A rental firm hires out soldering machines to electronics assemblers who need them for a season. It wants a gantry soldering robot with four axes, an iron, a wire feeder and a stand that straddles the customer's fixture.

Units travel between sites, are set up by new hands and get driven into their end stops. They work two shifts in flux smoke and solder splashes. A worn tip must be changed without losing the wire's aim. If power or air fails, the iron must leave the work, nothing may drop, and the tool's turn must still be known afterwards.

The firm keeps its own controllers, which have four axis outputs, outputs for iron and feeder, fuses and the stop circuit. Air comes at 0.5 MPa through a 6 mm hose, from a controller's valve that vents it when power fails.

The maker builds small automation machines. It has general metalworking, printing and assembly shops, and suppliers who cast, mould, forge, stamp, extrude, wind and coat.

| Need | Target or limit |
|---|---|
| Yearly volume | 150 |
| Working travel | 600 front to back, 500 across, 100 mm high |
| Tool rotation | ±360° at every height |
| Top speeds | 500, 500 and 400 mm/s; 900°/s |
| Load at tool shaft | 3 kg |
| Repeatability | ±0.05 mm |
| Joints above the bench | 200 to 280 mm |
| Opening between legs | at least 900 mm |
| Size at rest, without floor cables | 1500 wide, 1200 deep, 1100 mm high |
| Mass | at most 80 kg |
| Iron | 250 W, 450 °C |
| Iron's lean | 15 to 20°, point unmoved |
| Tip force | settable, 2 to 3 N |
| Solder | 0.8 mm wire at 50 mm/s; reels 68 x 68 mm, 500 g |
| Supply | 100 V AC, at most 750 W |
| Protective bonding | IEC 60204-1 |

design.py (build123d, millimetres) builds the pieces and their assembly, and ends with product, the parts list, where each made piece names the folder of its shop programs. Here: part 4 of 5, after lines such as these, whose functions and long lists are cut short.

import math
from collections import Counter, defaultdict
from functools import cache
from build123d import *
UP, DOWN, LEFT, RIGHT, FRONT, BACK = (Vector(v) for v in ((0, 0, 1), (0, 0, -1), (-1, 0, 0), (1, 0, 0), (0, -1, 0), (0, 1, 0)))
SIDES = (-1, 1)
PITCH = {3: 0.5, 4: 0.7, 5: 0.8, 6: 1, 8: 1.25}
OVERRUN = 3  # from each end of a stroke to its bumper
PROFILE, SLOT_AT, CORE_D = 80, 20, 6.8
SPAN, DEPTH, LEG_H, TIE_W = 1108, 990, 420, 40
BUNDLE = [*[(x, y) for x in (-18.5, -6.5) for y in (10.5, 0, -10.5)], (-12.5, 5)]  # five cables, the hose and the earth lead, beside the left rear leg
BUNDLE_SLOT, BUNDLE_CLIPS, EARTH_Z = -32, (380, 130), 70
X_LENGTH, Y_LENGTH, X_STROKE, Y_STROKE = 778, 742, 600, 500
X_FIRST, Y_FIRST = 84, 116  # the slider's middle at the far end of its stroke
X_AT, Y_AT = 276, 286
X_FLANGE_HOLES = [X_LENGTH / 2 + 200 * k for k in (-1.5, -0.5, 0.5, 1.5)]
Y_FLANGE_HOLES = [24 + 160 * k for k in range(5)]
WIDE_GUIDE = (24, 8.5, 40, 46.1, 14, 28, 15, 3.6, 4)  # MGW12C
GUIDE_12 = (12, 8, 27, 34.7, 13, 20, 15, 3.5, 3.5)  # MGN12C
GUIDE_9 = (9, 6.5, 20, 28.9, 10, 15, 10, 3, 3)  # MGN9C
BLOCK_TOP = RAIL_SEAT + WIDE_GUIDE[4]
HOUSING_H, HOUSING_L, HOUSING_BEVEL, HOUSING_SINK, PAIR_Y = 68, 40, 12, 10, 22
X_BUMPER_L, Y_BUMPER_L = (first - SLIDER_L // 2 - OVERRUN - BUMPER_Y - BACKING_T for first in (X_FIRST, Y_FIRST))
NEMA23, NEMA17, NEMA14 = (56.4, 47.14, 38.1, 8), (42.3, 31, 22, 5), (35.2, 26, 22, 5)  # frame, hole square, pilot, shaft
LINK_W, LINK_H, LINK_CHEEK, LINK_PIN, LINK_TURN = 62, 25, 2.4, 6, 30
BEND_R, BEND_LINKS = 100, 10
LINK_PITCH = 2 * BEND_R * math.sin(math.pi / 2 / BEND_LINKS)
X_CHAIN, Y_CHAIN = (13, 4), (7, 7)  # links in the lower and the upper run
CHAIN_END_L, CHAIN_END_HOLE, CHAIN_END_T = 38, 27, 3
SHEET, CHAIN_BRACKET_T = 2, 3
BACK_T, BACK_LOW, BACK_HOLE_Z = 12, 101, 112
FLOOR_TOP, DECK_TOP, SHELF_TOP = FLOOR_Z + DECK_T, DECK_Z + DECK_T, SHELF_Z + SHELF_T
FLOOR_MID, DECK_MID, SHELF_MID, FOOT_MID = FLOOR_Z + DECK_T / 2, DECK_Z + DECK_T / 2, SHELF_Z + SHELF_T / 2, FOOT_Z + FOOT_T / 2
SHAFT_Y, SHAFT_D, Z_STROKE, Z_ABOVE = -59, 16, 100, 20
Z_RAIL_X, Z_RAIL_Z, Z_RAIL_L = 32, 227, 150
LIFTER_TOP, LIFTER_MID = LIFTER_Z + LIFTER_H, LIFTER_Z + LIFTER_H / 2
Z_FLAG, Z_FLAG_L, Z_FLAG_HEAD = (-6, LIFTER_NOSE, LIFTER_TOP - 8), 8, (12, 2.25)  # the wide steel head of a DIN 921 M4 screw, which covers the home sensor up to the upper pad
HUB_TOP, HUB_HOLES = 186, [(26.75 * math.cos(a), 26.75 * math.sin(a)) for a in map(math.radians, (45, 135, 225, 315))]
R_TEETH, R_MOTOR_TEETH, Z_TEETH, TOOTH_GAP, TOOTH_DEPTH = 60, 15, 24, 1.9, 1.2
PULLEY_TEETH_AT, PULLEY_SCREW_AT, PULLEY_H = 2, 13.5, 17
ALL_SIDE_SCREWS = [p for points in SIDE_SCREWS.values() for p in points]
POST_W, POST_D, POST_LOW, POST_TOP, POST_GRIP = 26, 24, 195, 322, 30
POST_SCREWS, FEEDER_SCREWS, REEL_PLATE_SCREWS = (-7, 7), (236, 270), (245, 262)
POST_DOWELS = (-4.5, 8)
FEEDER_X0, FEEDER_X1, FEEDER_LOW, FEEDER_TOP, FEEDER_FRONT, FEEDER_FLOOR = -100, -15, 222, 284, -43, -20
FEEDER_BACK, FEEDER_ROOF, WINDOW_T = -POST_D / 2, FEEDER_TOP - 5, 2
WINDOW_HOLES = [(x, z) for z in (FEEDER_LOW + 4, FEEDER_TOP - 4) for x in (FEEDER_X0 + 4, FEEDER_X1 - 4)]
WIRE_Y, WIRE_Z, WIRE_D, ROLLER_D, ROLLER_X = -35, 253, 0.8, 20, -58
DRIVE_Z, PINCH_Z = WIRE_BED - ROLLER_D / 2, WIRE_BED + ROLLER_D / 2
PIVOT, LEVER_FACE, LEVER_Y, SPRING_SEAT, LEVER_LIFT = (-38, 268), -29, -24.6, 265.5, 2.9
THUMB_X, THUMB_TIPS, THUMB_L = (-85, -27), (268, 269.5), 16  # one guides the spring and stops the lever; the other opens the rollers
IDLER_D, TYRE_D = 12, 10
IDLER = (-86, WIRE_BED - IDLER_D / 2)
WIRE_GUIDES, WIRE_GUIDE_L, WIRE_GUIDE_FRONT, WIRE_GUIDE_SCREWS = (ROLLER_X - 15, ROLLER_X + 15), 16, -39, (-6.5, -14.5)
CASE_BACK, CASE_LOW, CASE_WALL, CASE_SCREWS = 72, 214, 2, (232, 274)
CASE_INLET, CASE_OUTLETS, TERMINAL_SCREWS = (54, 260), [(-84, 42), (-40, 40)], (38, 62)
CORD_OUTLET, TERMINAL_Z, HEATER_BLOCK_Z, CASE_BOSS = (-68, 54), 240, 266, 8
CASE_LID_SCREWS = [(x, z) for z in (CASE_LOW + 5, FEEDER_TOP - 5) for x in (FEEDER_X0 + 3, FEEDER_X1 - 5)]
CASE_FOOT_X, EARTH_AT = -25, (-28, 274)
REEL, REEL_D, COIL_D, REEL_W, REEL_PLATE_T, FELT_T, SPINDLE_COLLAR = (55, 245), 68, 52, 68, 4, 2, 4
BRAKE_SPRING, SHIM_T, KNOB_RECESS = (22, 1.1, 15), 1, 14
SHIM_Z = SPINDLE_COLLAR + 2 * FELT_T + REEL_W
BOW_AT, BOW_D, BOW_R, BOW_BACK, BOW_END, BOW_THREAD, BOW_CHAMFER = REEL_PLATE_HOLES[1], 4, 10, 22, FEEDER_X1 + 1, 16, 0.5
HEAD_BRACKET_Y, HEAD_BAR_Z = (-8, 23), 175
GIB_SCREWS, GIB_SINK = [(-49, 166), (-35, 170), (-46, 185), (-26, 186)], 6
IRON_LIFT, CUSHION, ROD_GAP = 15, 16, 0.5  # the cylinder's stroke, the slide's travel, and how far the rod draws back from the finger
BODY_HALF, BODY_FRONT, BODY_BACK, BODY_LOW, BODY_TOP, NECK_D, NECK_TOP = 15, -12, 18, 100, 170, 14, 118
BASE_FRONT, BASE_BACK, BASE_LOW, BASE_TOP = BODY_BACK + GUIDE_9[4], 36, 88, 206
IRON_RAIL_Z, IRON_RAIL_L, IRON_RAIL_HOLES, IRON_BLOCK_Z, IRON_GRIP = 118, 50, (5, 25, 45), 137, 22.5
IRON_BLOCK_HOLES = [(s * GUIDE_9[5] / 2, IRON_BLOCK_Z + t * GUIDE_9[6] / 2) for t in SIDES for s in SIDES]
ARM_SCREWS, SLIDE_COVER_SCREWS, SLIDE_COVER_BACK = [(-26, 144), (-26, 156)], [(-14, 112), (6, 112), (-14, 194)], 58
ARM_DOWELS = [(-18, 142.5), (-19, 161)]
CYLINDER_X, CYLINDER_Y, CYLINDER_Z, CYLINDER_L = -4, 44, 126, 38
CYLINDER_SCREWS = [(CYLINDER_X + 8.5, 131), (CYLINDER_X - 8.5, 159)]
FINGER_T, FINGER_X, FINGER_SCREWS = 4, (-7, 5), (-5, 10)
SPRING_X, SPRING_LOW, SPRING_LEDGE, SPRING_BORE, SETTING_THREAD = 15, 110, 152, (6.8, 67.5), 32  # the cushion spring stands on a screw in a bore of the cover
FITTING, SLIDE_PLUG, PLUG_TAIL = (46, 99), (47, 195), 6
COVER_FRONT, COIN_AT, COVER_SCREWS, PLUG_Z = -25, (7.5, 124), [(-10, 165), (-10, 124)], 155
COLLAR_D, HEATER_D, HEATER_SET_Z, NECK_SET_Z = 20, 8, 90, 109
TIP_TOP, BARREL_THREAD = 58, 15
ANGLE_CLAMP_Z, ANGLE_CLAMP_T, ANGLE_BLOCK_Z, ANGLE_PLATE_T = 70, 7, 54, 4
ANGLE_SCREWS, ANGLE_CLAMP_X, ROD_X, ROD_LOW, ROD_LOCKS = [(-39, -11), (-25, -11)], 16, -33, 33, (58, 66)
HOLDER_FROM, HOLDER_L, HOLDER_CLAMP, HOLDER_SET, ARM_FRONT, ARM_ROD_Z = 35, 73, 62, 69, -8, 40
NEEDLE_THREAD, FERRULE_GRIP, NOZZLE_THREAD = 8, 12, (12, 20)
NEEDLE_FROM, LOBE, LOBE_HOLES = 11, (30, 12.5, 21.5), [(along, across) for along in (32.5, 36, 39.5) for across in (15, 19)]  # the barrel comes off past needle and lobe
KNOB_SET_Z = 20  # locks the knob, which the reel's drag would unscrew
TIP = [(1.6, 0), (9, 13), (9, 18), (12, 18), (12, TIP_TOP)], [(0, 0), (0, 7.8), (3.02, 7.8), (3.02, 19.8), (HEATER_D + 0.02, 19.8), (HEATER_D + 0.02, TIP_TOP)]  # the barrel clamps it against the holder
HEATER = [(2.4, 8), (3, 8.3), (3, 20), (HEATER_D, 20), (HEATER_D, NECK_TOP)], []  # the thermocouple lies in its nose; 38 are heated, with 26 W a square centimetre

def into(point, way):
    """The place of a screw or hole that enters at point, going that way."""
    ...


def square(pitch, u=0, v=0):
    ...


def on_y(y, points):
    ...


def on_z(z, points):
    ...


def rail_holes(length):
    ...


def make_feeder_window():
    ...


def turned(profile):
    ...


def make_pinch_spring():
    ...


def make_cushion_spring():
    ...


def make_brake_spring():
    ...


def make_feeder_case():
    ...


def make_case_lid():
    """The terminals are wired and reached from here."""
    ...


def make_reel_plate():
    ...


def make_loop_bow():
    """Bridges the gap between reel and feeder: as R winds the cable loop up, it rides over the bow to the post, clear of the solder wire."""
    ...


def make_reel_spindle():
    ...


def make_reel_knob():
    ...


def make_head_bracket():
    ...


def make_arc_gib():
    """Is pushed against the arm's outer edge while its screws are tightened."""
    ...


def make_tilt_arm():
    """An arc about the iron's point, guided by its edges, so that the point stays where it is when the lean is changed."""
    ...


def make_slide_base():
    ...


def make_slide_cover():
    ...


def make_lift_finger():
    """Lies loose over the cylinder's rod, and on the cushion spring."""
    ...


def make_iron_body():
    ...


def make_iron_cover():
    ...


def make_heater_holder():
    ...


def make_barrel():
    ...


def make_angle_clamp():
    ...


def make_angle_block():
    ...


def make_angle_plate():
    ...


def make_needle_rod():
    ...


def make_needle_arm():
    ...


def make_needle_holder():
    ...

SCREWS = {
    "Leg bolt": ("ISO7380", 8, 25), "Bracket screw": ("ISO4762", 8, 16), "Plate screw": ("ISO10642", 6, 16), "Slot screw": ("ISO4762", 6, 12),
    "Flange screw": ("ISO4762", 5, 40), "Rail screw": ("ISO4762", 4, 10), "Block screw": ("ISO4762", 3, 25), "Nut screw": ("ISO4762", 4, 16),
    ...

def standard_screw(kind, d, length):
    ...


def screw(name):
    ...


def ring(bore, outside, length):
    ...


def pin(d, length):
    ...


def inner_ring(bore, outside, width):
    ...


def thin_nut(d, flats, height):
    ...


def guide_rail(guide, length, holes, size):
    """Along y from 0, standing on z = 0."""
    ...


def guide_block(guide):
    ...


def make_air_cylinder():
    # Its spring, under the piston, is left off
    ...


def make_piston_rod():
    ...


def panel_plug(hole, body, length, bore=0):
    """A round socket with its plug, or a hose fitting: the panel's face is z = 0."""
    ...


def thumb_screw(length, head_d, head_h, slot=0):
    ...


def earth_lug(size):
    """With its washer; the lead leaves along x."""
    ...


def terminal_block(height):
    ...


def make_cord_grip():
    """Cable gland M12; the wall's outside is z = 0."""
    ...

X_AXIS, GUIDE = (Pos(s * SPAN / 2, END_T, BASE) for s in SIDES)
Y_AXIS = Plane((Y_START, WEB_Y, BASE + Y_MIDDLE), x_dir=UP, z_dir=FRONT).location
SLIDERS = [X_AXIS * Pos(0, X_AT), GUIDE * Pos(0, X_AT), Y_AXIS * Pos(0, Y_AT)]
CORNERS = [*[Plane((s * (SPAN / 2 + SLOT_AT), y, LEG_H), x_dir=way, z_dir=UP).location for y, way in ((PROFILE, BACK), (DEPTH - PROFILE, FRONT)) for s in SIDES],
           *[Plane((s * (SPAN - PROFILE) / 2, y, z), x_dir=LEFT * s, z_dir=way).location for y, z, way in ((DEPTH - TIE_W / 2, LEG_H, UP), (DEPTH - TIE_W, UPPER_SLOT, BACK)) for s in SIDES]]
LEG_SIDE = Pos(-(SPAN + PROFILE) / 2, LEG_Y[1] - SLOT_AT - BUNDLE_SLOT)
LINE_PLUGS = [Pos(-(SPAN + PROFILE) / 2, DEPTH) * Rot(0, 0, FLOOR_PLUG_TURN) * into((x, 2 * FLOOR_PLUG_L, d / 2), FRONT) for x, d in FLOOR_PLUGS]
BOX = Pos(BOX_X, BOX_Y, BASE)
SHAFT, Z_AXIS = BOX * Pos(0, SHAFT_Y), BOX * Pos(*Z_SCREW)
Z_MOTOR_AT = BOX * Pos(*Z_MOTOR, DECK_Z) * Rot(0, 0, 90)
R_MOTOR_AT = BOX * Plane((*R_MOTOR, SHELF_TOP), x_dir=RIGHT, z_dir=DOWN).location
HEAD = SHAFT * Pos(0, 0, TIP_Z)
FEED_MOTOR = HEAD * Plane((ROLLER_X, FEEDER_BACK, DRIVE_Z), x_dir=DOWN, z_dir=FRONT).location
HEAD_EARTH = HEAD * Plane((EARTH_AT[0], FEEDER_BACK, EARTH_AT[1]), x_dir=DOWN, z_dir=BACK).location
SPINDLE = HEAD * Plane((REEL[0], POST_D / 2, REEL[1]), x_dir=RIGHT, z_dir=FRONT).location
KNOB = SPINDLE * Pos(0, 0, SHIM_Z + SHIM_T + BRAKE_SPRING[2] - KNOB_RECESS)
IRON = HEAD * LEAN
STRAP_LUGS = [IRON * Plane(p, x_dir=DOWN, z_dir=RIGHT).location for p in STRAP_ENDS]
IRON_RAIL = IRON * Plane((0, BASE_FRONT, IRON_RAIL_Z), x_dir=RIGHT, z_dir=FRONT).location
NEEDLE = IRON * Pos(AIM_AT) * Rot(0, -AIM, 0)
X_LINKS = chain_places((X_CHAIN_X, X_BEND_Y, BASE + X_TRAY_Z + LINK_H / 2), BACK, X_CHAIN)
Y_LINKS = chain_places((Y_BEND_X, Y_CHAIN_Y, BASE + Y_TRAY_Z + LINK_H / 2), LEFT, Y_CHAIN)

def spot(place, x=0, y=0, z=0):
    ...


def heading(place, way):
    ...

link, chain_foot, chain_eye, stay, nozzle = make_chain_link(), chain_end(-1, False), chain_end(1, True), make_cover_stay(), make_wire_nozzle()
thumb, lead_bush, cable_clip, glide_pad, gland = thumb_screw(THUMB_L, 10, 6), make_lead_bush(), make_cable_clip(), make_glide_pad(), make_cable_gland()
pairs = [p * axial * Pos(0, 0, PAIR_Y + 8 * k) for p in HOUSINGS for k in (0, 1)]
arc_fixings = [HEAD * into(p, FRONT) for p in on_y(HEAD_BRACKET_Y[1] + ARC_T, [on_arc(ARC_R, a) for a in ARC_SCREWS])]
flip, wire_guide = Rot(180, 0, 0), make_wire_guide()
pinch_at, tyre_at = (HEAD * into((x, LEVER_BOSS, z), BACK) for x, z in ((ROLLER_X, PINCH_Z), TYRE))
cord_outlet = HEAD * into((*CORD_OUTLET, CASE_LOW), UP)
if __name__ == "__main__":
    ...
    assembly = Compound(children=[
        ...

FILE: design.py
        tyre_at * inner_ring(3, TYRE_D, 4),  # Tyre ring-1
        tyre_at * Pos(0, 0, 4) * screw("Tyre screw"),  # Tyre screw-1
        *[HEAD * Pos(x, 0, WIRE_Z) * wire_guide for x in WIRE_GUIDES],  # Wire guide
        *[HEAD * into((x, WIRE_GUIDE_FRONT, WIRE_Z + z), BACK) * screw("Guide screw") for x in WIRE_GUIDES for z in WIRE_GUIDE_SCREWS],  # Guide screw
        HEAD * Pos(THUMB_X[0], LEVER_Y, SPRING_SEAT) * make_pinch_spring(),  # Pinch spring-1
        *[HEAD * Pos(x, LEVER_Y, z + THUMB_L) * thumb for x, z in zip(THUMB_X, THUMB_TIPS)],  # Thumb screw
        HEAD * into((IDLER[0], FEEDER_BACK, IDLER[1]), BACK) * turned(([(15, -16), (15, 0), (13, 0), (13, 8)], [(4, -16), (4, 8)])),  # Wire encoder-1
        HEAD * into((IDLER[0], FEEDER_BACK, IDLER[1]), BACK) * turned(([(6, -17), (6, -16.05), (3.95, -16.05), (3.95, 8.05), (6, 8.05), (6, 19), (IDLER_D, 19), (IDLER_D, 27)], [])),  # Encoder wheel-1
        HEAD * into((IDLER[0] - 6.5 - 6, FEEDER_BACK - 4, IDLER[1]), RIGHT) * screw("Encoder screw"),  # Encoder screw-1
        HEAD * into((FEEDER_X0, WIRE_Y, WIRE_Z), RIGHT) * nozzle,  # Wire nozzle-1
        HEAD * into((FEEDER_X1 + 3, WIRE_Y, WIRE_Z), RIGHT) * nozzle,  # Wire nozzle-2
        HEAD * into((FEEDER_X0, WIRE_Y, WIRE_Z), RIGHT) * turned(([(9, 13), (9, 25), (6, 28)], [(6, 13), (6, 20), (4.6, 22), (2.5, 22), (2.5, 28)])),  # Tube nut-1
        *[p * earth_lug(3) for p in (*STRAP_LUGS, HEAD_EARTH)],  # Head earth lug
        *[p * Pos(0, 0, SHEET) * screw("Earth screw") for p in (*STRAP_LUGS, HEAD_EARTH)],  # Earth screw
        HEAD * make_feeder_window(),  # Feeder window-1
        *[HEAD * into((x, FEEDER_FRONT - WINDOW_T, z), BACK) * screw("Window screw") for x, z in WINDOW_HOLES],  # Window screw
        HEAD * make_feeder_case(),  # Feeder case-1
        HEAD * Pos(FEEDER_X1 - CASE_WALL, 0, TERMINAL_Z) * terminal_block(24),  # Terminal block-1
        HEAD * Pos(FEEDER_X1 - CASE_WALL, 0, HEATER_BLOCK_Z) * terminal_block(14),  # Heater block-1
        cord_outlet * make_cord_grip(),  # Cord grip-1
        cord_outlet * Pos(0, 0, -CASE_WALL - 5) * thin_nut(12, 17, 5),  # Cord grip nut-1
        *[HEAD * into(p, FRONT) * turned(([(4, -4), (4, 0)], [(3, -4), (3, 0)])) for p in on_y(CASE_BACK - CASE_WALL, CASE_LID_SCREWS)],  # Case insert
        HEAD * make_case_lid(),  # Case lid-1
        HEAD * Plane((FEEDER_X0 - CASE_WALL, *CASE_INLET), x_dir=UP, z_dir=LEFT).location * gland,  # Cable gland-2
        *[HEAD * into((FEEDER_X1, y, z), LEFT) * screw("Window screw") for y in TERMINAL_SCREWS for z in (TERMINAL_Z, HEATER_BLOCK_Z)],  # Window screw
        *[HEAD * into((FEEDER_X0 - CASE_WALL, FEEDER_BACK - 4, z), RIGHT) * screw("Window screw") for z in CASE_SCREWS],  # Window screw
        *[HEAD * into((CASE_FOOT_X, FEEDER_BACK - 4, FEEDER_LOW - CASE_WALL), UP) * screw("Window screw")],  # Window screw
        *[HEAD * into(p, FRONT) * screw("Window screw") for p in on_y(CASE_BACK, CASE_LID_SCREWS)],  # Window screw
        HEAD * make_reel_plate(),  # Reel plate-1
        HEAD * make_loop_bow(),  # Loop bow-1
        *[HEAD * into((BOW_AT[0], y, BOW_AT[1]), way) * thin_nut(BOW_D, 7, 3.2) for y, way in ((POST_D / 2, BACK), (POST_D / 2 + REEL_PLATE_T, FRONT))],  # Bow nut
        SPINDLE * make_reel_spindle(),  # Reel spindle-1
        SPINDLE * into((0, 0, -REEL_PLATE_T), UP) * screw("Spindle screw"),  # Spindle screw-1
        *[SPINDLE * Pos(0, 0, SPINDLE_COLLAR + k * (FELT_T + REEL_W)) * ring(18, 26, FELT_T) for k in (0, 1)],  # Felt washer
        SPINDLE * Pos(0, 0, SPINDLE_COLLAR + FELT_T) * turned(([(REEL_D, 0), (REEL_D, 3), (30, 3), (30, REEL_W - 3), (REEL_D, REEL_W - 3), (REEL_D, REEL_W)], [(18.8, 0), (18.8, REEL_W)])),  # Reel-1
        SPINDLE * Pos(0, 0, SPINDLE_COLLAR + FELT_T + 3) * ring(30, COIL_D, REEL_W - 6),  # Solder coil-1
        SPINDLE * Pos(0, 0, SHIM_Z) * ring(19, 26, SHIM_T),  # Brake shim-1
        SPINDLE * Pos(0, 0, SHIM_Z + SHIM_T) * make_brake_spring(),  # Brake spring-1
        KNOB * make_reel_knob(),  # Reel knob-1
        KNOB * into((0, -4 - 12, KNOB_SET_Z), BACK) * screw("Knob screw"),  # Knob screw-1
        *[HEAD * Pos(0, y, POST_LOW - 6) * pin(3, 12) for y in POST_DOWELS],  # Head dowel
        *[IRON * into(p, FRONT) * pin(3, 12) for p in on_y(HEAD_BRACKET_Y[1], ARM_DOWELS)],  # Head dowel
        HEAD * make_head_bracket(),  # Head bracket-1
        HEAD * make_arc_gib(),  # Arc gib-1
        *[HEAD * into(p, BACK) * screw("Gib screw") for p in on_y(HEAD_BRACKET_Y[0] + GIB_SINK, GIB_SCREWS)],  # Gib screw
        *[HEAD * into((x, 0, HEAD_BAR_Z + 5), UP) * screw("Post screw") for x in POST_SCREWS],  # Post screw
        HEAD * make_tilt_arm(),  # Tilt arm-1
        *[p * ring(4.3, 9, 0.8) for p in arc_fixings],  # Arc washer
        *[p * Pos(0, 0, 0.8) * screw("Arc screw") for p in arc_fixings],  # Arc screw
        *[IRON * into(p, BACK) * screw("Head screw") for p in on_y(HEAD_BRACKET_Y[1], ARM_SCREWS)],  # Head screw
        *[HEAD * into((0, POST_D / 2 + REEL_PLATE_T, z), FRONT) * screw("Head screw") for z in REEL_PLATE_SCREWS],  # Head screw

        IRON * make_slide_base(),  # Slide base-1
        IRON_RAIL * guide_rail(GUIDE_9, IRON_RAIL_L, IRON_RAIL_HOLES, 3),  # Iron rail-1
        *[IRON_RAIL * Pos(0, y, GUIDE_9[8]) * screw("Iron rail screw") for y in IRON_RAIL_HOLES],  # Iron rail screw
        IRON_RAIL * Pos(0, IRON_BLOCK_Z - IRON_RAIL_Z) * guide_block(GUIDE_9),  # Iron guide block-1
        IRON * make_air_cylinder(),  # Air cylinder-1
        IRON * Pos(CYLINDER_X, CYLINDER_Y) * make_piston_rod(),  # Piston rod-1
        IRON * into((CYLINDER_X, CYLINDER_Y, CYLINDER_Z), UP) * turned(([(5, -4), (5, 0), (8, 0), (8, 9), (6.5, 9), (6.5, 11)], [(2.5, -4), (2.5, 2), (4.1, 2), (4.1, 11)])),  # Cylinder fitting-1
        *[IRON * into(p, FRONT) * screw("Cylinder screw") for p in on_y(BASE_BACK + 14, CYLINDER_SCREWS)],  # Cylinder screw
        IRON * make_iron_body(),  # Iron body-1
        *[IRON * into(p, BACK) * screw("Iron screw") for p in on_y(BODY_BACK - IRON_GRIP, IRON_BLOCK_HOLES)],  # Iron screw
        IRON * make_lift_finger(),  # Lift finger-1
        *[IRON * Pos(0, y, BODY_TOP + FINGER_T) * screw("Finger screw") for y in FINGER_SCREWS],  # Finger screw
        IRON * Pos(SPRING_X, CYLINDER_Y, SPRING_LOW) * make_cushion_spring(),  # Cushion spring-1
        IRON * into((SPRING_X, CYLINDER_Y, SPRING_LOW - 12), UP) * standard_screw("ISO4026", 8, 12),  # Cushion screw-1
        IRON * make_slide_cover(),  # Slide cover-1
        *[IRON * into(p, FRONT) * screw("Iron screw") for p in on_y(SLIDE_COVER_BACK - 3, SLIDE_COVER_SCREWS)],  # Iron screw
        IRON * into((-20, *FITTING), RIGHT) * panel_plug(8, 10, 30, 4.1),  # Hose fitting-1
        IRON * into((22, *SLIDE_PLUG), LEFT) * panel_plug(8, 10, 28),  # Slide plug-1
        IRON * Pos(SPRING_X, CYLINDER_Y, BODY_TOP + FINGER_T) * screw("Spring screw"),  # Spring screw-1
        IRON * make_iron_cover(),  # Iron cover-1
        IRON * into((0, COVER_FRONT, PLUG_Z), BACK) * panel_plug(10, 14, 42),  # Iron plug-1
        IRON * into((COIN_AT[0], COVER_FRONT, COIN_AT[1]), BACK) * thumb_screw(20, 13, 4, 1.6),  # Coin screw-1
        *[IRON * into(p, BACK) * screw("Iron cover screw") for p in on_y(COVER_FRONT, COVER_SCREWS)],  # Iron cover screw
        IRON * make_heater_holder(),  # Heater holder-1
        IRON * into((-BODY_HALF, 0, NECK_SET_Z), RIGHT) * screw("Neck screw"),  # Neck screw-1
        IRON * turned(HEATER),  # Heater-1
        IRON * into((0, -NECK_D / 2, HEATER_SET_Z), BACK) * screw("Heater screw"),  # Heater screw-1
        IRON * turned(TIP),  # Tip-1
        IRON * make_barrel(),  # Barrel-1
        IRON * make_angle_clamp(),  # Angle clamp-1
        IRON * into((ANGLE_CLAMP_X, -7, ANGLE_CLAMP_Z + ANGLE_CLAMP_T / 2), BACK) * screw("Collar screw"),  # Collar screw-1
        IRON * make_angle_block(),  # Angle block-1
        IRON * make_angle_plate(),  # Angle plate-1
        *[IRON * into(p, UP) * screw("Iron screw") for p in on_z(ANGLE_BLOCK_Z - ANGLE_PLATE_T, ANGLE_SCREWS)],  # Iron screw
        IRON * Pos(ROD_X, 0, ROD_LOW) * make_needle_rod(),  # Needle rod-1
        *[IRON * into((ROD_X, -18.48, z), BACK) * screw("Rod screw") for z in ROD_LOCKS],  # Rod screw
        IRON * make_needle_arm(),  # Needle arm-1
        NEEDLE * Pos(0, 0, HOLDER_FROM) * make_needle_holder(),  # Needle holder-1
        *[p * screw("Needle screw") for p in (IRON * into((ROD_X, -8.48, ARM_ROD_Z), BACK), NEEDLE * into((0, -9.48, HOLDER_CLAMP), BACK), NEEDLE * into((0, -8, HOLDER_FROM + HOLDER_SET), BACK))],  # Needle screw
        NEEDLE * turned(([(1.6, NEEDLE_FROM), (1.6, HOLDER_FROM - 6), (5, HOLDER_FROM - 4), (5, HOLDER_FROM), (4, HOLDER_FROM), (4, HOLDER_FROM + NEEDLE_THREAD)], [(1, NEEDLE_FROM), (1, HOLDER_FROM + NEEDLE_THREAD)])),  # Needle-1
        NEEDLE * Pos(0, 0, HOLDER_FROM + HOLDER_L - FERRULE_GRIP) * ring(2.6, 4, 34),  # Tube ferrule-1
    ])

    # ------------------------------------------------------------ Pieces

    ALU, EXTRUDED, SHEET_ALU, STAINLESS = "aluminium 6061-T6", "aluminium 6063-T6", "aluminium 5052-H32", "stainless steel 303"
    SILVER, WHITE, GREY, BEIGE, BLACK = "aluminium", "#e6e6e4 paint", "#b4b8c0 paint", "#dedbd0", "#17171a paint"

    def made(material, finish, *names):
        return {name: {"folder": name.lower().replace(" ", "_"), "material": material, "finish": finish} for name in names}

    def bought(name, material, finish=None, **more):
        return {"bought": name, "material": material, "finish": finish or material, **more}

    def threads(size, points, way, depth, male=False, pitch=None):
        return [{"male": male, "d": size, "pitch": pitch or PITCH[size], "from": Vector(p), "to": Vector(p) + way * depth} for p in points]

    def tail(size, pitch):
        return threads(size, [(0, 0, 0)], DOWN, PLUG_TAIL, True, pitch)

    def block_threads(guide):
        return threads(3, [(s * guide[5] / 2, t * guide[6] / 2, guide[4]) for t in SIDES for s in SIDES], DOWN, guide[7])

    def bearing(name, kind):
        return {name: bought(kind, "bearing steel 100Cr6", "steel"), name + " ring": bought(kind, "bearing steel 100Cr6", "steel")}

    def motor(case, rotor, kind, grams, nema=None):
        return {case: bought(kind, "steel", "#202024 paint", grams=0.72 * grams, **({"threads": threads(3, on_z(0, square(nema[1])), DOWN, 5)} if nema else {})), rotor: bought(kind, "steel", grams=0.28 * grams)}

    def timing_pulley(teeth, bore):
        return bought(f"timing pulley 3M, {teeth} teeth, bore {bore}", "aluminium", threads=threads(3, [(bore / 2, 0, PULLEY_SCREW_AT)], RIGHT, 4))

    CYLINDER = "compact air cylinder 12 x 15, single acting, rod pushed out by a spring of 8 to 14 N, with reed switch"
    CHAIN = "cable chain 62 x 25, pitch 31.3, with end brackets and tie combs"
    pieces = {
        **made(EXTRUDED, SILVER, "Leg", "Side beam", "Rear tie", "X channel", "Y channel", "Slider", "Cross beam"),
        **made(ALU, SILVER, "Base plate", "Saddle", "Bearing cap", "Back plate", "Floor plate", "Spline housing", "Spline pulley", "Lifter", "Screw foot", "Top plate", "Motor plate", "Cover stay",
               "Head post", "Pinch lever", "Reel spindle", "Head bracket", "Arc gib", "Tilt arm", "Slide base", "Iron body", "Angle clamp", "Needle arm"),
        **made(ALU, GREY, "End block", "Bearing block", "X motor bracket", "Y motor bracket"),
        **made(ALU, BLACK, "Feeder body", "Iron cover"),
        **made(ALU, "#17171a anodised", "Angle block"),  # it runs too hot for a powder coat
        **made(SHEET_ALU, SILVER, "X tray", "Y tray", "Reel plate", "Angle plate", "Lift finger"),
        **made("stainless steel 304", "stainless steel", "X cover strip", "Y cover strip"),
        **made(SHEET_ALU, WHITE, "Box cover", "Box side", "Box lid"),
        **made("mild steel S235", "#26282e paint", "X chain bracket", "Y chain bracket"),
        **made("ABS", "#c4c7cc plastic", "Slider cap"), **made("PA12", "#ececec plastic", "Duct"), **made("PA12", BEIGE + " plastic", "Feeder case", "Case lid"), **made(ALU, BEIGE + " paint", "Slide cover"),
        **made(STAINLESS, "stainless steel", "Spline key", "Z spacer", "Shaft spacer", "Drive roller", "Pinch knob", "Heater holder", "Barrel", "Needle rod", "Needle holder"),
        **made("brass C360", "nickel", "Pinch roller", "Wire nozzle"), **made("acetal (POM)", "white plastic", "Wire guide"),
        **made("acetal (POM)", "black plastic", "Reel knob"), **made("acrylic", "#4a4660 plastic", "Feeder window"), **made("FR4", "green plastic", "Junction board"),
        **made("stainless steel 304", "stainless steel", "Pinch spring", "Cushion spring", "Brake spring", "Loop bow"),
        **{name: {"bought": f"{kind} M{size}x{length}"} for name, (kind, size, length) in SCREWS.items()},
        **{name: {"bought": "ISO2338 5x16"} for name in ("Table dowel", "Beam dowel", "Chassis dowel")},
        **{name: bought(f"self-locking bearing nut M{d} x {pitch}", "steel", threads=threads(d, [(0, 0, 0)], UP, height, pitch=pitch)) for name, d, pitch, height in (("Lock nut", 10, 0.75, 5), ("Shaft nut", 12, 1, 6), ("Z lock nut", 8, 0.75, 4))},
        "Head dowel": {"bought": "ISO2338 3x12"}, "Case insert": {"bought": "INSERT M3x4"}, "Dog nut": {"bought": "ISO4035 M4"}, "Bow nut": {"bought": "ISO4032 M4"}, "Arc washer": {"bought": "ISO7089 M4"},
        "Chain nut": {"bought": "CLINCH M4"}, "Bond nut": {"bought": "CLINCH M4"}, "Duct nut": {"bought": "CLINCH M3"},
        "Corner bracket": bought("die-cast corner bracket 40 x 40 for 8 mm slots", "aluminium A380", "#6a6e76 paint"),
        "Beam cap": bought("profile end cap 80 x 80", "PA6-GF30", "#8a96a0 plastic"),
        "Bracket nut": bought("slot nut 8, M8", "steel", "zinc steel", threads=threads(8, [(0, 0, -3)], DOWN, 9)),
        "Slot nut": bought("slot nut 8, M6", "steel", "zinc steel", threads=threads(6, [(0, 0, -3)], DOWN, 9)),
        **{f"{axis} plug": bought(f"round cable plug M16, 14 poles, coding {coding}, 60 V 4 A", "brass C360", "nickel", grams=45) for axis, coding in (("X", "A"), ("Y", "B"))},
        "Trunk plug": bought("screened hybrid cable plug M23, 10 power and 13 signal poles, 60 V 8 A", "brass C360", "nickel", grams=90),
        "Heater plug": bought("round cable plug M17, 4 poles and leading earth, coding S, 250 V 6 A", "brass C360", "nickel", grams=45),
        "Feeder plug": bought("round cable plug M12, 12 poles, 30 V 1.5 A", "brass C360", "nickel", grams=30),
        "Motor plug": bought("latching in-line plug and socket, 14 poles, 60 V 4 A", "PA6 V0", "black plastic", grams=12),
        "Air inlet": bought("push-in reducer, 6 mm to 4 mm", "brass C360", "nickel"),
        "Cable clip": bought("cable clip 22 x 34 for M6", "PA6", "black plastic"),

        **{name: bought(f"ring terminal M{size} with serrated washer", "copper", "nickel") for name, size in (("Frame earth lug", 6), ("Bond lug", 4), ("Head earth lug", 3))},
        **{f"{axis} rail": bought(f"linear guide MGW12C, {length - 6} long", "bearing steel 100Cr6", "steel") for axis, length in (("X", X_LENGTH), ("Y", Y_LENGTH))},
        **{f"{axis} guide block": bought(f"linear guide MGW12C, {length - 6} long", "bearing steel 100Cr6", "steel", threads=block_threads(WIDE_GUIDE)) for axis, length in (("X", X_LENGTH), ("Y", Y_LENGTH))},
        "Z rail": bought("linear guide MGN12C, 150 long", "bearing steel 100Cr6", "steel"), "Z guide block": bought("linear guide MGN12C, 150 long", "bearing steel 100Cr6", "steel", threads=block_threads(GUIDE_12)),
        "Iron rail": bought("linear guide MGN9C, 50 long", "stainless steel 420", "steel"), "Iron guide block": bought("linear guide MGN9C, 50 long", "stainless steel 420", "steel", threads=block_threads(GUIDE_9)),
        **{f"{axis} ball screw": bought(f"ball screw 12 x 20, stroke {stroke}", "bearing steel 100Cr6", "steel", threads=threads(10, [(0, 0, length + PAIR_Y + 15)], UP, 9, True, 0.75)) for axis, length, stroke in (("X", X_LENGTH, X_STROKE), ("Y", Y_LENGTH, Y_STROKE))},
        **{f"{axis} ball nut": bought(f"ball screw 12 x 20, stroke {stroke}", "bearing steel 100Cr6", "steel") for axis, stroke in (("X", X_STROKE), ("Y", Y_STROKE))},
        "Z ball screw": bought("ball screw 10 x 20, stroke 100", "bearing steel 100Cr6", "steel", threads=threads(8, [(0, 0, DECK_TOP + PULLEY_H)], UP, 5.5, True, 0.75)),
        "Z ball nut": bought("ball screw 10 x 20, stroke 100", "bearing steel 100Cr6", "steel"),
        "Spline shaft": bought("ball spline 16", "bearing steel 100Cr6", "steel", threads=threads(12, [(0, 0, LIFTER_TOP)], UP, 9, True, 1)), "Spline nut": bought("ball spline 16", "bearing steel 100Cr6", "steel"),
        **bearing("Tail bearing", "ball bearing 608ZZ, 8 x 22 x 7"), **bearing("Thrust bearing", "angular contact ball bearing 7000 of a matched pair, 10 x 26 x 8"), **bearing("Hub bearing", "ball bearing 6807ZZ, 35 x 47 x 7"),
        **bearing("Shaft bearing", "flanged ball bearing F6801ZZ, 12 x 21 x 5"), **bearing("Z bearing", "flanged ball bearing F688ZZ, 8 x 16 x 5"), **bearing("Z tail bearing", "ball bearing 626ZZ, 6 x 19 x 6"),
        **bearing("Pinch bearing", "ball bearing 624ZZ, 4 x 13 x 5"),
        "Tyre": bought("ball bearing with a soft urethane tyre, 3 x 10 x 4", "TPU", "#c89a3c plastic"), "Tyre ring": bought("ball bearing with a soft urethane tyre, 3 x 10 x 4", "bearing steel 100Cr6", "steel"),
        **motor("Slide motor", "Slide rotor", "stepper motor NEMA 23, 57 x 116, with encoder, 48 V 2.8 A, 1.1 N m, and power-off brake of 1.5 N m, 24 V 0.4 A", 1180),
        **motor("Z motor", "Z rotor", "stepper motor NEMA 17, 42 x 112, with line-driver encoder, 24 V 3 A 1.8 mH, 0.8 N m, and power-off brake of 0.6 N m", 800, NEMA17),
        **motor("R motor", "R rotor", "stepper motor NEMA 17, 42 x 68, with battery-free multi-turn absolute encoder, 24 V 1.7 A, 0.45 N m", 440, NEMA17),
        **motor("Feed motor", "Feed rotor", "stepper motor NEMA 14, 24 V 0.8 A, 0.16 N m", 170, NEMA14),
        "Coupling": bought("backlash-free jaw coupling 25 x 30 with clamp hubs, 8 to 8", "aluminium"),
        **{f"{axis} bumper": bought(f"urethane bumper ring 22.5 x 14 x {length}", "TPU", "#c89a3c plastic") for axis, length in (("X", X_BUMPER_L), ("Y", Y_BUMPER_L))},
        "Bumper backing": bought("support ring DIN 988 S 16 x 22 x 1.5", "spring steel", "blackened steel"),
        "Z pad": bought("urethane bumper 9 x 14, 95 Shore A", "TPU", "#c89a3c plastic"), "Glide pad": bought("self-adhesive nylon glide pad 20 x 16 x 0.9", "PA6", "white plastic"),
        "Home sensor": bought("flat inductive proximity sensor, range 1.6, 24 V NPN", "PBT-GF30", "black plastic"),
        "Z flag screw": bought("slotted screw with large flat head DIN 921 M4 x 8", "steel", "zinc steel", threads=threads(4, [(0, 0, 0)], DOWN, Z_FLAG_L, True)),
        **{name: bought(CHAIN, "PA6-GF30", "#1a1a1c plastic") for name in ("Chain foot", "Chain link", "Chain eye")},
        "Wiper": bought("felt ring 15.5 x 24.5 x 3", "felt", "grey felt"), "Felt washer": bought("felt washer 18 x 26 x 2", "felt", "grey felt"),
        "Circlip": bought("constant-section snap ring without lugs, 35 x 1.5, 40 outside", "spring steel", "blackened steel", flexible=True),
        "Z motor pulley": timing_pulley(Z_TEETH, 5), "Z screw pulley": timing_pulley(Z_TEETH, 8), "R motor pulley": timing_pulley(R_MOTOR_TEETH, 5),
        "Z belt": bought("timing belt 228-3M-6", "rubber CR", "black rubber"), "R belt": bought("timing belt 312-3M-6", "rubber CR", "black rubber"),
        "Board spacer": bought("nylon spacer 3.2 x 6 x 6", "PA6", "white plastic"), "Grommet": bought("split oval strain-relief grommet 28 x 14 / 11", "rubber EPDM", "black rubber"),
        "Lead bush": bought("rubber cable bush 4.5 / 2.5", "rubber EPDM", "black rubber"), "Cable gland": bought("split cable grommet with strain relief, 3 ways", "rubber EPDM", "black rubber"),
        "Lever pivot": bought("shoulder screw 5 x 9, M4", "steel", threads=threads(4, [(0, 0, 0)], DOWN, 7, True)),
        "Thumb screw": bought("knurled thumb screw M4 x 16 with locking patch", "steel", "blackened steel", threads=threads(4, [(0, 0, 0)], DOWN, THUMB_L, True)),
        "Coin screw": bought("slotted flat knurled screw M4 x 20", "stainless steel 304", "stainless steel", threads=threads(4, [(0, 0, 0)], DOWN, 20, True)),
        "Wire encoder": bought("miniature encoder with 12 mm measuring wheel, 5 V", "aluminium"), "Encoder wheel": bought("miniature encoder with 12 mm measuring wheel, 5 V", "aluminium"),
        "Tube nut": bought("compression nut M6 for 2.5 mm tube", "acetal (POM)", "white plastic", threads=threads(6, [(0, 0, 13)], UP, 7)),
        **{name: bought(kind, "PA6 V0", colour + " plastic", threads=threads(3, [(0, y, 0) for y in TERMINAL_SCREWS], LEFT, 7.5))
           for name, kind, colour in (("Terminal block", "plug-in terminal block, 12 ways, 60 V 2 A", "green"), ("Heater block", "fully shrouded plug-in terminal block, 5 ways, 250 V 6 A", "orange"))},
        "Cord grip": bought("cable gland M12 x 1.5 with strain relief, for 4 to 7 mm", "PA6 V0", "black plastic", threads=threads(12, [(0, 0, 0)], DOWN, 8, True, 1.5)),
        "Cord grip nut": bought("gland lock nut M12 x 1.5", "PA6 V0", "black plastic", threads=threads(12, [(0, 0, 0)], UP, 5, pitch=1.5)),
        "Brake shim": bought("shim ring DIN 988 19 x 26 x 1", "steel"),
        "Cushion screw": bought("set screw M8 x 12 with locking patch", "steel", "blackened steel", threads=threads(8, [(0, 0, 0)], DOWN, 12, True)),
        "Reel": bought("solder reel 68 x 68", "PS", "#14705f plastic"), "Solder coil": bought("flux-cored solder wire 0.8, 500 g", "tin", "#c8c8d0 paint", grams=500),
        "Air cylinder": bought(CYLINDER, "aluminium", threads=threads(5, [(CYLINDER_X, CYLINDER_Y, CYLINDER_Z)], UP, 5)), "Piston rod": bought(CYLINDER, "stainless steel 304", "stainless steel"),
        "Cylinder fitting": bought("push-in fitting 4 mm, M5", "brass C360", "nickel", threads=threads(5, [(0, 0, 0)], DOWN, 4, True)),
        "Hose fitting": bought("bulkhead push-in fitting 4 mm with throttle", "brass C360", "nickel", grams=12, threads=tail(8, 0.75)),
        "Slide plug": bought("keyed round panel socket M8 with plug, 3 poles", "PA6", "black plastic", threads=tail(8, 0.75)), "Iron plug": bought("keyed round panel socket M10 with plug, 5 poles, 125 V 4 A", "brass C360", "nickel", grams=25, threads=tail(10, 0.75)),
        "Heater": bought("cartridge heater 100 V 250 W with thermocouple in its nose and thermal fuse", "stainless steel 304", "stainless steel", grams=28),
        "Tip": bought("soldering tip 1.6 for the 250 W heater, copper under 0.4 mm of iron, plated bore", "copper", "#3a3a3e paint"),
        "Needle": bought("solder wire needle 1.6 x 1.0, M4", "stainless steel 304", "stainless steel", threads=threads(4, [(0, 0, HOLDER_FROM)], UP, NEEDLE_THREAD, True)),
        "Tube ferrule": bought("feed tube ferrule 4 x 34", "stainless steel 304", "#55555a paint"),
    }
    pieces["Pinch knob"]["threads"] = threads(4, [(0, 0, -1)], DOWN, 9, True)
    pieces["Wire nozzle"]["threads"] = threads(6, [(0, 0, NOZZLE_THREAD[0])], UP, NOZZLE_THREAD[1] - NOZZLE_THREAD[0], True)
    pieces["Reel spindle"]["threads"] = threads(8, [(0, 0, 82)], UP, 30, True) + threads(5, [(0, 0, 0)], UP, 12)
    pieces["Loop bow"]["threads"] = threads(BOW_D, on_y(BOW_BACK, [BOW_AT]), FRONT, BOW_THREAD, True)
    pieces["Reel knob"]["threads"] = threads(8, [(0, 0, KNOB_RECESS)], UP, 26 - KNOB_RECESS) + threads(4, [(0, -4, KNOB_SET_Z)], FRONT, 17)
    pieces["Heater holder"]["threads"] = threads(BARREL_THREAD, [(0, 0, TIP_TOP)], UP, 6, True, 1)
    pieces["Needle holder"]["threads"] = threads(4, [(0, 0, 0)], UP, 10) + threads(3, [(0, -2, HOLDER_SET)], FRONT, 3.5)
    pieces["Barrel"]["threads"] = threads(BARREL_THREAD, [(0, 0, 55)], UP, 10.5, False, 1)

    # ------------------------------------------------------------ Order of assembly; each step also says which body its copies move with

    bodies, joins, used = defaultdict(list, frame=[]), [], Counter()

    def take(body, name, count=1):
        """The next copies of a piece, or the one that is named."""
        names = [name] if name[-1].isdigit() else [f"{name}-{used[name] + k + 1}" for k in range(count)]
        used[name] += count
        bodies[body] += names
        return names

    def put(body, name, way=UP, travel=60, count=1, join=None, to=None):
        names = take(body, name, count)
        joins.extend([copy, to, join] for copy in names if join)
        return {"put": names, "from": way, "travel": travel}

    def unit(fixed, case, moving, rotor, way, travel=60, seat=None, shaft=None):
        """Both parts of a bought unit in one step; seat and shaft name what a bearing's rings are pressed into and onto."""
        names = take(fixed, case) + take(moving, rotor)
        joins.extend([copy, other, "press"] for copy, other in zip(names, (seat, shaft)) if other)
        return {"put": names, "from": way, "travel": travel}

    def pair(fixed, name, moving, seat):
        """Two flanged bearings, pressed in by their outer rings, and their spacer; the shaft slides in, and its nut clamps the three."""
        lower, upper = (unit(fixed, name + " bearing", moving, name + " bearing ring", way, 20, seat) for way in (DOWN, UP))
        return [lower, put(moving, name + " spacer"), upper]

    def lay(body, name, how="threaded"):
        return {"put": take(body, name), "in_place": how}

    def group(name, way, travel, *steps):
        return [{"group": name, "steps": list(steps)}, {"put": ["@" + name], "from": way, "travel": travel}]

    def leg_on(name, way, bracket_nuts, slot_nuts=0):
        """A leg slides on from the beam's end, and its bolts are then tightened through the beam."""
        nuts = [put("frame", nut, UP, LEG_H, count) for nut, count in (("Slot nut", slot_nuts), ("Bracket nut", bracket_nuts)) if count]
        return group(name + " leg", way, PROFILE + 10, put("frame", "Leg"), *nuts, put("frame", "Leg bolt", count=2))

    def stand():
        corner_ways = [heading(p, way) for way in (DOWN, RIGHT) for p in CORNERS]
        return [
            put("frame", "Side beam", count=2), put("frame", "Bracket nut", FRONT, DEPTH, 6), put("frame", "Slot nut", FRONT, DEPTH, 15),
            *leg_on("front left", FRONT, 1), *leg_on("front right", FRONT, 1), *leg_on("rear left", BACK, 2, 3), *leg_on("rear right", BACK, 2),
            *group("tie", BACK, 60, put("frame", "Rear tie"), put("frame", "Bracket nut", RIGHT, SPAN, 4)),
            put("frame", "Corner bracket", DOWN, 60, 6), put("frame", "Corner bracket", UP, 60, 2), *[put("frame", "Bracket screw", way, 30) for way in corner_ways],
            *[put("frame", "Beam cap", way, 20, join="press", to=f"Side beam-{k}") for way in (FRONT, BACK) for k in (1, 2)],
            put("frame", "Base plate", count=2), put("frame", "Plate screw", count=12),
            put("frame", "Cable clip", LEFT, count=2), put("frame", "Frame earth lug", LEFT), put("frame", "Slot screw", LEFT, count=3),
            *[put("frame", name) for name in ("X plug", "Y plug", "Trunk plug", "Heater plug", "Feeder plug", "Air inlet", "Motor plug")],
            *group("x tray", LEFT, 130, put("frame", "X tray"), put("frame", "Chain nut", DOWN, 10, 2, "press", "X tray-1")), put("frame", "Slot screw", LEFT, count=3)]

    def slide(name, axis, place, length, fixed, moving, number=0):
        """One slide, built on the bench; number counts the driven ones."""
        up, on, turning, screw_copy = heading(place, UP), heading(place, BACK), f"{name} screw", f"{axis} ball screw-1"
        there, holes, at = len(bodies[moving]), *((X_FLANGE_HOLES, X_AT) if axis == "X" else (Y_FLANGE_HOLES, Y_AT))
        steps = [put(fixed, f"{axis} channel"), put(fixed, f"{axis} rail", up), put(fixed, "Rail screw", up, count=len(rail_holes(length))), put(moving, f"{axis} guide block", -on, 400, 2)]
        if number:
            end, housing = f"End block-{used['End block'] + 1}", f"Bearing block-{number}"
            joins.extend([f"Coupling-{number}", shaft, "clamp"] for shaft in (screw_copy, f"Slide rotor-{number}"))
            steps += [
                put(fixed, "Home sensor", up), put(fixed, "Sensor screw", up), put(fixed, "Lead bush", heading(place, RIGHT * SIDES[number - 1]), 20, join="press", to=steps[0]["put"][0]),
                *group(f"{name} slider", up, 80, put(moving, "Slider"), unit(moving, f"{axis} ball nut", turning, f"{axis} ball screw", on, 400), put(moving, "Nut screw", on, 30, 4)),
                put(moving, "Block screw", up, count=8),
                *group(f"{name} end", -on, 70, put(fixed, "End block"), unit(fixed, "Tail bearing", turning, "Tail bearing ring", on, 20, end), put(fixed, "Bumper backing", on, 20), put(fixed, f"{axis} bumper", on, 20, join="press", to=end)),
                put(fixed, "End screw", -on, count=2),
                *group(f"{name} housing", on, 180, put(fixed, "Bearing block"), put(fixed, "Bumper backing", -on, 20), put(fixed, f"{axis} bumper", -on, 20, join="press", to=housing)),
                put(fixed, "Housing screw", on, count=2),
                *[unit(fixed, "Thrust bearing", turning, "Thrust bearing ring", on, 100) for _ in range(2)],
                put(turning, "Lock nut", on, 80), put(fixed, "Bearing cap", on, 80), put(fixed, "Cap screw", on, 80, 4), put(turning, "Coupling", on),
                put(fixed, f"{axis} motor bracket", on, 100), *[put(fixed, f"Housing screw-{2 * number + k}", on, 100) for k in (3, 4)],
                unit(fixed, "Slide motor", turning, "Slide rotor", on), put(fixed, "Motor screw", on, 90, 4)]
        else:
            steps += [put(moving, "Slider", up), put(moving, "Block screw", up, count=8), *[step for way in (-on, on) for step in (put(fixed, "End block", way), put(fixed, "End screw", way, count=2))]]
        steps += [*[put(moving, "Glide pad", on * s, 30, join="glue", to=f"Slider-{used['Slider']}") for s in SIDES],
                  put(fixed, f"{axis} cover strip", -on, length + 40), put(fixed, "Strip screw", up, count=4),
                  *[step for way in (on, -on) for step in (put(moving, "Slider cap", up), put(moving, "Slider cap screw", way, 30, 2))],
                  put(moving, "Table dowel", up, count=2, join="press", to=f"Slider-{used['Slider']}")]
        run_on = {"aside": {copy: on * 200 for copy in bodies[moving][there:]}}  # the slider is run along to bare the screws under it
        return [*group(name + " slide", up, 120, *steps), *[put(fixed, "Flange screw", up, count=2) | (run_on if abs(y - at) < 95 else {}) for y in holes]]

    def gantry():
        return [
            put("gantry", "Saddle", count=2), put("gantry", "Saddle screw", count=8), put("gantry", "Beam dowel", count=2, join="press", to="Saddle-1"), put("gantry", "Cross beam"),
            *group("x bracket", UP, 60, put("gantry", "X chain bracket"), put("gantry", "Chain nut", DOWN, 10, 2, "press", "X chain bracket-1"), put("gantry", "Bond nut", RIGHT, 10, 2, "press", "X chain bracket-1")),
            put("gantry", "Beam screw", count=8), put("gantry", "Bond screw", LEFT), *[put("gantry", name, way) for way in (LEFT, BACK) for name in ("Bond lug", "Bond screw")],
            *group("y tray", BACK, 60, put("gantry", "Y tray"), put("gantry", "Chain nut", DOWN, 10, 2, "press", "Y tray-1")), put("gantry", "Tray screw", BACK, 90, 3)]

    def zr_unit():
        box = "carriage"
        return [*group(
            "z-r unit", FRONT, 200, put(box, "Back plate"), put(box, "Chassis dowel", FRONT, count=2, join="press", to="Back plate-1"), put(box, "Chassis dowel", count=2, join="press", to="Back plate-1"),
            put(box, "Z rail", FRONT), put(box, "Z rail screw", FRONT, count=6), put("lifter", "Z guide block", UP, 80), put(box, "Home sensor", FRONT, count=2), put(box, "Sensor screw", FRONT, count=2),
            put(box, "Cover stay", BACK, count=2), put(box, "Stay screw", FRONT, count=4), put(box, "Board spacer", BACK, count=4), put(box, "Junction board", BACK), put(box, "Board screw", BACK, count=4),
            *group("hub", FRONT, 120, put(box, "Spline housing"),
                   *[unit(box, "Hub bearing", "spline nut", "Hub bearing ring", way, 20, "Spline housing-1", "Spline pulley-1") for way in (UP, DOWN)],
                   put("spline nut", "Spline pulley", UP, 80), put("spline nut", "Circlip", DOWN, 10, join="snap", to="Spline pulley-1"), put("spline nut", "Spline nut", UP, 80),
                   put("spline nut", "Spline key", FRONT, 20), put("spline nut", "Key screw", FRONT, count=2),
                   *group("dog", BACK, 30, put("spline nut", "Dog screw"), put("spline nut", "Dog nut", FRONT, 20)),
                   *group("floor", DOWN, 30, put(box, "Floor plate"), put(box, "Wiper", join="press", to="Floor plate-1")), put(box, "Hub screw", DOWN, count=4)),
            put(box, "Floor screw", BACK, count=4),
            *group("foot", FRONT, 100, put(box, "Screw foot"), unit(box, "Z tail bearing", "z screw", "Z tail bearing ring", UP, 20, "Screw foot-1"), put(box, "Z pad", join="press", to="Screw foot-1")),
            put(box, "Chassis screw", BACK, count=2),
            *group("r drive", BACK, 100, put(box, "Motor plate"), unit(box, "R motor", "r rotor", "R rotor", UP), put(box, "R motor screw", DOWN, count=4), put("r rotor", "R motor pulley", DOWN), put("r rotor", "Pulley screw", RIGHT, 8)),
            put(box, "Chassis screw", FRONT, count=2), lay(box, "R belt"),
            *group("lifter", UP, 330, put("lifter", "Lifter"), put("lifter", "Z flag screw", BACK),
                   *pair("lifter", "Shaft", "head", "Lifter-1"),
                   put("head", "Spline shaft", DOWN), put("head", "Shaft nut"), unit("lifter", "Z ball nut", "z screw", "Z ball screw", UP, 160), put("lifter", "Z nut screw", count=2)),
            put("lifter", "Lifter screw", FRONT, count=4),
            *group("z drive", UP, 110, put(box, "Top plate"), *pair(box, "Z", "z screw", "Top plate-1"),
                   put(box, "Z pad", DOWN, join="press", to="Top plate-1"), unit(box, "Z motor", "z rotor", "Z rotor", DOWN), put(box, "Z motor screw", count=4), put("z rotor", "Z motor pulley"), put("z rotor", "Pulley screw", BACK)),
            put(box, "Chassis screw", count=3), put("z screw", "Z screw pulley"), put("z screw", "Z lock nut"), put("z screw", "Pulley screw", FRONT), lay(box, "Z belt")),
            put(box, "Table screw", FRONT, 120, 4),
            *group("lid", BACK, 200, put(box, "Box lid"), put(box, "Duct nut-3", DOWN, 10, join="press", to="Box lid-1"), put(box, "Duct nut-4", DOWN, 10, join="press", to="Box lid-1"), put(box, "Grommet", BACK, 10, join="snap", to="Box lid-1")),
            put(box, "Lid screw", BACK, count=2),
            *group("y bracket", BACK, 60, put(box, "Y chain bracket"), put(box, "Chain nut", DOWN, 10, 2, "press", "Y chain bracket-1")), put(box, "Lid screw", BACK, count=2),
            put(box, "Bond lug", BACK), put(box, "Bond screw", BACK),
            *group("cover", FRONT, 200, put(box, "Box cover"), put(box, "Duct nut", BACK, 10, 2, "press", "Box cover-1")), put(box, "Cover screw", LEFT, count=len(ALL_SIDE_SCREWS)),
            put(box, "Box side", RIGHT), put(box, "Cover screw", RIGHT, count=len(ALL_SIDE_SCREWS)),
            *group("duct", FRONT, 100, put(box, "Duct"), put(box, "Cable gland", DOWN, 10, join="snap", to="Duct-1")), put(box, "Cover screw", FRONT, count=2), put(box, "Cover screw", count=2)]

    def chain(name, links, fixed, moving):
        # A chain comes assembled, and is laid in whole with its cables
        return [put(fixed, "Chain foot"), put(fixed, "Chain screw", count=2), *[lay(f"{name} link {k}", "Chain link") for k in range(len(links) - 1)], lay(moving, "Chain eye"), put(moving, "Chain screw", count=2)]

    def head():
        up, right, aim = heading(IRON, UP), heading(IRON, RIGHT), heading(NEEDLE, UP)
        joins.extend([["Angle clamp-1", "Heater holder-1", "clamp"], ["Head post-1", "Spline shaft-1", "clamp"], ["Solder coil-1", "Reel-1", "linked"]])
        return [*group(
            "head", DOWN, 60, put("head", "Head post"), put("head", "Head dowel", DOWN, 20, 2, "press", "Head post-1"),
            put("head", "Head bracket", DOWN), put("head", "Post screw", DOWN, count=2), put("head", "Arc gib", BACK), put("head", "Gib screw", FRONT, count=4),
            *group("iron", BACK, 120, put("head", "Slide base"), put("head", "Head dowel", FRONT, 20, 2, "press", "Slide base-1"),
                   put("head", "Iron rail", FRONT), put("head", "Iron rail screw", FRONT, count=3), put("iron", "Iron guide block", -up), put("head", "Tilt arm", FRONT), put("head", "Head screw", FRONT, count=2),
                   *group("cylinder", BACK, 60, unit("head", "Air cylinder", "piston", "Piston rod", BACK), put("head", "Cylinder fitting", -up)), put("head", "Cylinder screw", BACK, count=2),
                   put("iron", "Iron body", FRONT), put("iron", "Iron screw", FRONT, count=4), put("iron", "Lift finger", BACK, 80), put("iron", "Finger screw", up, count=2), put("iron", "Spring screw", up),
                   # Sockets and fittings go into their covers first; leads and hose are joined to them while the cover is held off
                   *group("slide cover", BACK, 60, put("head", "Slide cover"), put("head", "Hose fitting", -right), put("head", "Slide plug", right)), put("head", "Iron screw", BACK, count=3),
                   put("head", "Cushion spring", -up, 90), put("head", "Cushion screw", -up),
                   *[put(body, name, right) for body in ("iron", "head") for name in ("Head earth lug", "Earth screw")],
                   put("iron", "Heater holder", -up), put("iron", "Neck screw", -right), put("iron", "Heater", -up, 80), put("iron", "Heater screw", FRONT),
                   *group("iron cover", FRONT, 60, put("iron", "Iron cover"), put("iron", "Iron plug", FRONT)), put("iron", "Coin screw", FRONT), put("iron", "Iron cover screw", FRONT, count=2),
                   put("iron", "Tip", -up), put("iron", "Barrel", -up, 80), put("iron", "Angle clamp", -up, 90), put("iron", "Collar screw", FRONT),
                   put("iron", "Angle block", -up), put("iron", "Angle plate", -up), put("iron", "Iron screw", -up, count=2), put("iron", "Needle rod", -up, 70), put("iron", "Rod screw", FRONT, count=2),
                   put("iron", "Needle arm", -up, 20), put("iron", "Needle screw", FRONT),
                   *group("needle", aim, 80, put("iron", "Needle holder"), put("iron", "Needle", -aim), put("iron", "Tube ferrule", aim)), put("iron", "Needle screw", FRONT, count=2)),
            put("head", "Arc washer", BACK, count=2), put("head", "Arc screw", BACK, count=2),
            *group("feeder", LEFT, 130, put("head", "Feeder body"), unit("head", "Feed motor", "feed roller", "Feed rotor", BACK), put("head", "Feed motor screw", FRONT, count=4),
                   unit("head", "Wire encoder", "encoder wheel", "Encoder wheel", BACK, 40), put("head", "Encoder screw", LEFT),
                   put("feed roller", "Drive roller", FRONT), put("feed roller", "Roller screw", DOWN),
                   put("head", "Wire guide", FRONT, count=2), put("head", "Guide screw", FRONT, count=4), put("pinch lever", "Pinch lever", FRONT), put("head", "Lever pivot", FRONT),
                   *group("pinch", FRONT, 60, put("pinch roller", "Pinch roller"), unit("pinch roller", "Pinch bearing", "pinch lever", "Pinch bearing ring", FRONT, 20, "Pinch roller-1")), put("pinch lever", "Pinch knob", FRONT),
                   unit("tyre", "Tyre", "pinch lever", "Tyre ring", FRONT), put("pinch lever", "Tyre screw", FRONT),
                   put("head", "Pinch spring", FRONT), put("head", "Thumb screw", count=2),
                   *[put("head", "Wire nozzle", way, join="glue", to="Feeder body-1") for way in (LEFT, RIGHT)], put("head", "Tube nut", LEFT),
                   put("head", "Head earth lug", BACK), put("head", "Earth screw", BACK),
                   put("head", "Feeder window", FRONT), put("head", "Window screw", FRONT, count=4),
                   *group("case", BACK, 100, put("head", "Feeder case"), put("head", "Case insert", BACK, 10, 4, "press", "Feeder case-1"),
                          put("head", "Terminal block", BACK), put("head", "Heater block", BACK), put("head", "Window screw", RIGHT, count=4),
                          put("head", "Cable gland", LEFT, 10, join="snap", to="Feeder case-1"), put("head", "Cord grip", DOWN), put("head", "Cord grip nut", UP, 10)),
                   put("head", "Window screw", LEFT, count=2), put("head", "Window screw", DOWN), put("head", "Case lid", BACK), put("head", "Window screw", BACK, count=4)),
            put("head", "Feeder screw", FRONT, count=2),
            put("head", "Reel plate", UP), put("head", "Head screw", BACK, 80, 2), put("head", "Reel spindle", FRONT), put("head", "Spindle screw", BACK),
            *group("bow", FRONT, 80, put("head", "Loop bow"), put("head", "Bow nut", BACK, 20)), put("head", "Bow nut", BACK, 20)),
            put("head", "Clamp screw", FRONT, count=2), put("head", "Shaft set screw", BACK, 20), put("head", "Felt washer", FRONT, 130),
            *group("reel", FRONT, 130, put("reel", "Reel"), lay("reel", "Solder coil", "wound")), put("head", "Felt washer", FRONT),
            put("head", "Brake shim", FRONT), put("head", "Brake spring", FRONT), put("head", "Reel knob", FRONT), put("head", "Knob screw", DOWN, 30)]

    order = [*stand(), *slide("x", "X", X_AXIS, X_LENGTH, "frame", "gantry", 1), *slide("guide", "X", GUIDE, X_LENGTH, "frame", "gantry"), *gantry(),
             *slide("y", "Y", Y_AXIS, Y_LENGTH, "gantry", "carriage", 2), *zr_unit(), *chain("x", X_LINKS, "frame", "gantry"), *chain("y", Y_LINKS, "gantry", "carriage"), *head()]

    # ------------------------------------------------------------ Motion

    def joint(name, kind, on, moves, at, axis, limits=None, **more):
        return {"name": name, "type": kind, "on": on, "moves": moves, "at": at, "axis": axis, **({"range": limits} if limits else {}), **more}

    def chain_bend(k, runs, travel=0):
        """The angle at a chain's joint k when its moving end has gone so far toward the fixed one."""
        start = runs[0] - travel / 2 / LINK_PITCH
        return 180 / BEND_LINKS * max(min(k + 0.5, start + BEND_LINKS) - max(k - 0.5, start), 0)

    def chain_joints(name, links, runs, fixed):
        return [joint(f"{name} chain {k}", "hinge", f"{name} link {k - 1}" if k else fixed, f"{name} link {k}", p.position, heading(p, UP), [-chain_bend(k, runs), LINK_TURN - chain_bend(k, runs)], limp=True) for k, p in enumerate(links[:-1])]

    def travel(x, y):
        """X and Y, with the chains rolling along; the middle of each bend finds its own shape."""
        return {"x": x, "y": y, **{f"{name} chain {k}": chain_bend(k, runs, gone) - chain_bend(k, runs) for name, runs, gone in (("x", X_CHAIN, x), ("y", Y_CHAIN, -y))
                                   for k in range(sum(runs) + BEND_LINKS) if k - runs[0] not in (4, 5, 6)}}

    def solder(fed):
        """One joint: down, heat, feed the wire, lift."""
        return [{"move": {"z": -70, "iron": 0}, "seconds": 0.5}, {"move": {"feed": fed, "reel": fed * ROLLER_D / COIL_D, "encoder": fed * ROLLER_D / IDLER_D}, "seconds": 0.6, "steady": True}, {"move": {"z": -30, "iron": IRON_LIFT}, "seconds": 0.4}]

    # From bumper to bumper; the controller's limits are the strokes, which end OVERRUN short of them
    X_RANGE, Y_RANGE, Z_RANGE = ([low - OVERRUN, low + stroke + OVERRUN] for low, stroke in ((X_FIRST - X_AT, X_STROKE), (Y_AT - Y_FIRST - Y_STROKE, Y_STROKE), (Z_ABOVE - Z_STROKE, Z_STROKE)))
    joints = [
        joint("x", "slide", "frame", "gantry", spot(SLIDERS[0], z=BLOCK_TOP - 8), BACK, X_RANGE),
        joint("y", "slide", "gantry", "carriage", spot(SLIDERS[2], z=BLOCK_TOP - 8), RIGHT, Y_RANGE),
        joint("z", "slide", "carriage", "lifter", spot(BOX, Z_RAIL_X, -BACK_T - 5, LIFTER_MID), UP, Z_RANGE),
        # The absolute encoder counts R's turns without power; dog and sensor only mark zero when a motor or belt has been changed
        joint("r", "hinge", "lifter", "head", spot(SHAFT, z=LIFTER_MID), UP, [-360, 360]),
        joint("iron", "slide", "head", "piston", spot(IRON, CYLINDER_X, CYLINDER_Y, CYLINDER_Z + CYLINDER_L - 6), heading(IRON, UP), [0, IRON_LIFT]),
        joint("cushion", "slide", "head", "iron", spot(IRON, 0, BASE_FRONT - 4, IRON_BLOCK_Z), heading(IRON, UP), [0, CUSHION]),
        joint("feed", "hinge", "head", "feed roller", FEED_MOTOR.position, FRONT),
        joint("x screw", "hinge", "frame", "x screw", pairs[1].position, BACK),
        joint("y screw", "hinge", "gantry", "y screw", pairs[3].position, LEFT),
        joint("z screw", "hinge", "carriage", "z screw", spot(Z_AXIS, z=DECK_MID), UP),
        joint("z rotor", "hinge", "carriage", "z rotor", Z_MOTOR_AT.position, UP),
        joint("spline nut", "hinge", "carriage", "spline nut", spot(SHAFT, z=HUB_TOP - 3), UP),
        joint("r rotor", "hinge", "carriage", "r rotor", R_MOTOR_AT.position, UP),
        joint("pinch", "hinge", "head", "pinch lever", spot(HEAD, PIVOT[0], LEVER_Y, PIVOT[1]), BACK, [0, LEVER_LIFT]),
        joint("pinch roller", "hinge", "pinch lever", "pinch roller", spot(HEAD, ROLLER_X, WIRE_Y, PINCH_Z), FRONT),
        joint("tyre", "hinge", "pinch lever", "tyre", spot(tyre_at, z=2), FRONT),
        joint("encoder", "hinge", "head", "encoder wheel", spot(HEAD, IDLER[0], FEEDER_BACK, IDLER[1]), FRONT),
        joint("reel", "hinge", "head", "reel", spot(SPINDLE, z=REEL_W / 2), FRONT, holds_by=["Felt washer-2", "Reel-1"]),
        *chain_joints("x", X_LINKS, X_CHAIN, "frame"), *chain_joints("y", Y_LINKS, Y_CHAIN, "gantry")]

    # ------------------------------------------------------------ Cables

    def run(body, place, *points):
        """Points of a cable in a frame: (x, y, z), with its direction after it where that matters."""
        return [[body, spot(place, *p[:3]), heading(place, p[3]) if len(p) > 3 else None] for p in points]

    def cable(d, *runs, finish="black rubber"):
        through = [point for part in runs for point in part]
        for k, point in enumerate(through):
            if point[2] is None:
                point[2] = ((through[min(k + 1, len(through) - 1)][1] - point[1]).normalized() if k + 1 < len(through) else Vector()) + ((point[1] - through[k - 1][1]).normalized() if k else Vector())
            point[2] = point[2].normalized()
        return {"d": d, "finish": finish, "through": through}

    def in_chain(name, links, fixed, moving, lane):
        return [*run(fixed, links[0], (-CHAIN_END_L, 0, lane, RIGHT)), *[p for k in range(0, len(links) - 1, 2) for p in run(f"{name} link {k}", links[k], (LINK_PITCH / 2, 0, lane, RIGHT))], *run(moving, links[-1], (CHAIN_END_L, 0, lane, RIGHT))]

    def up_the_leg(k):
        """The earth lead, last of the bundle, leaves the heater's plug."""
        return run("frame", LINE_PLUGS[k if k < len(LINE_PLUGS) else 3], (0, 0, 0, DOWN)) + run("frame", LEG_SIDE, (*BUNDLE[k], BUNDLE_CLIPS[1] - 20, UP), (*BUNDLE[k], BUNDLE_CLIPS[0] + 20, UP))
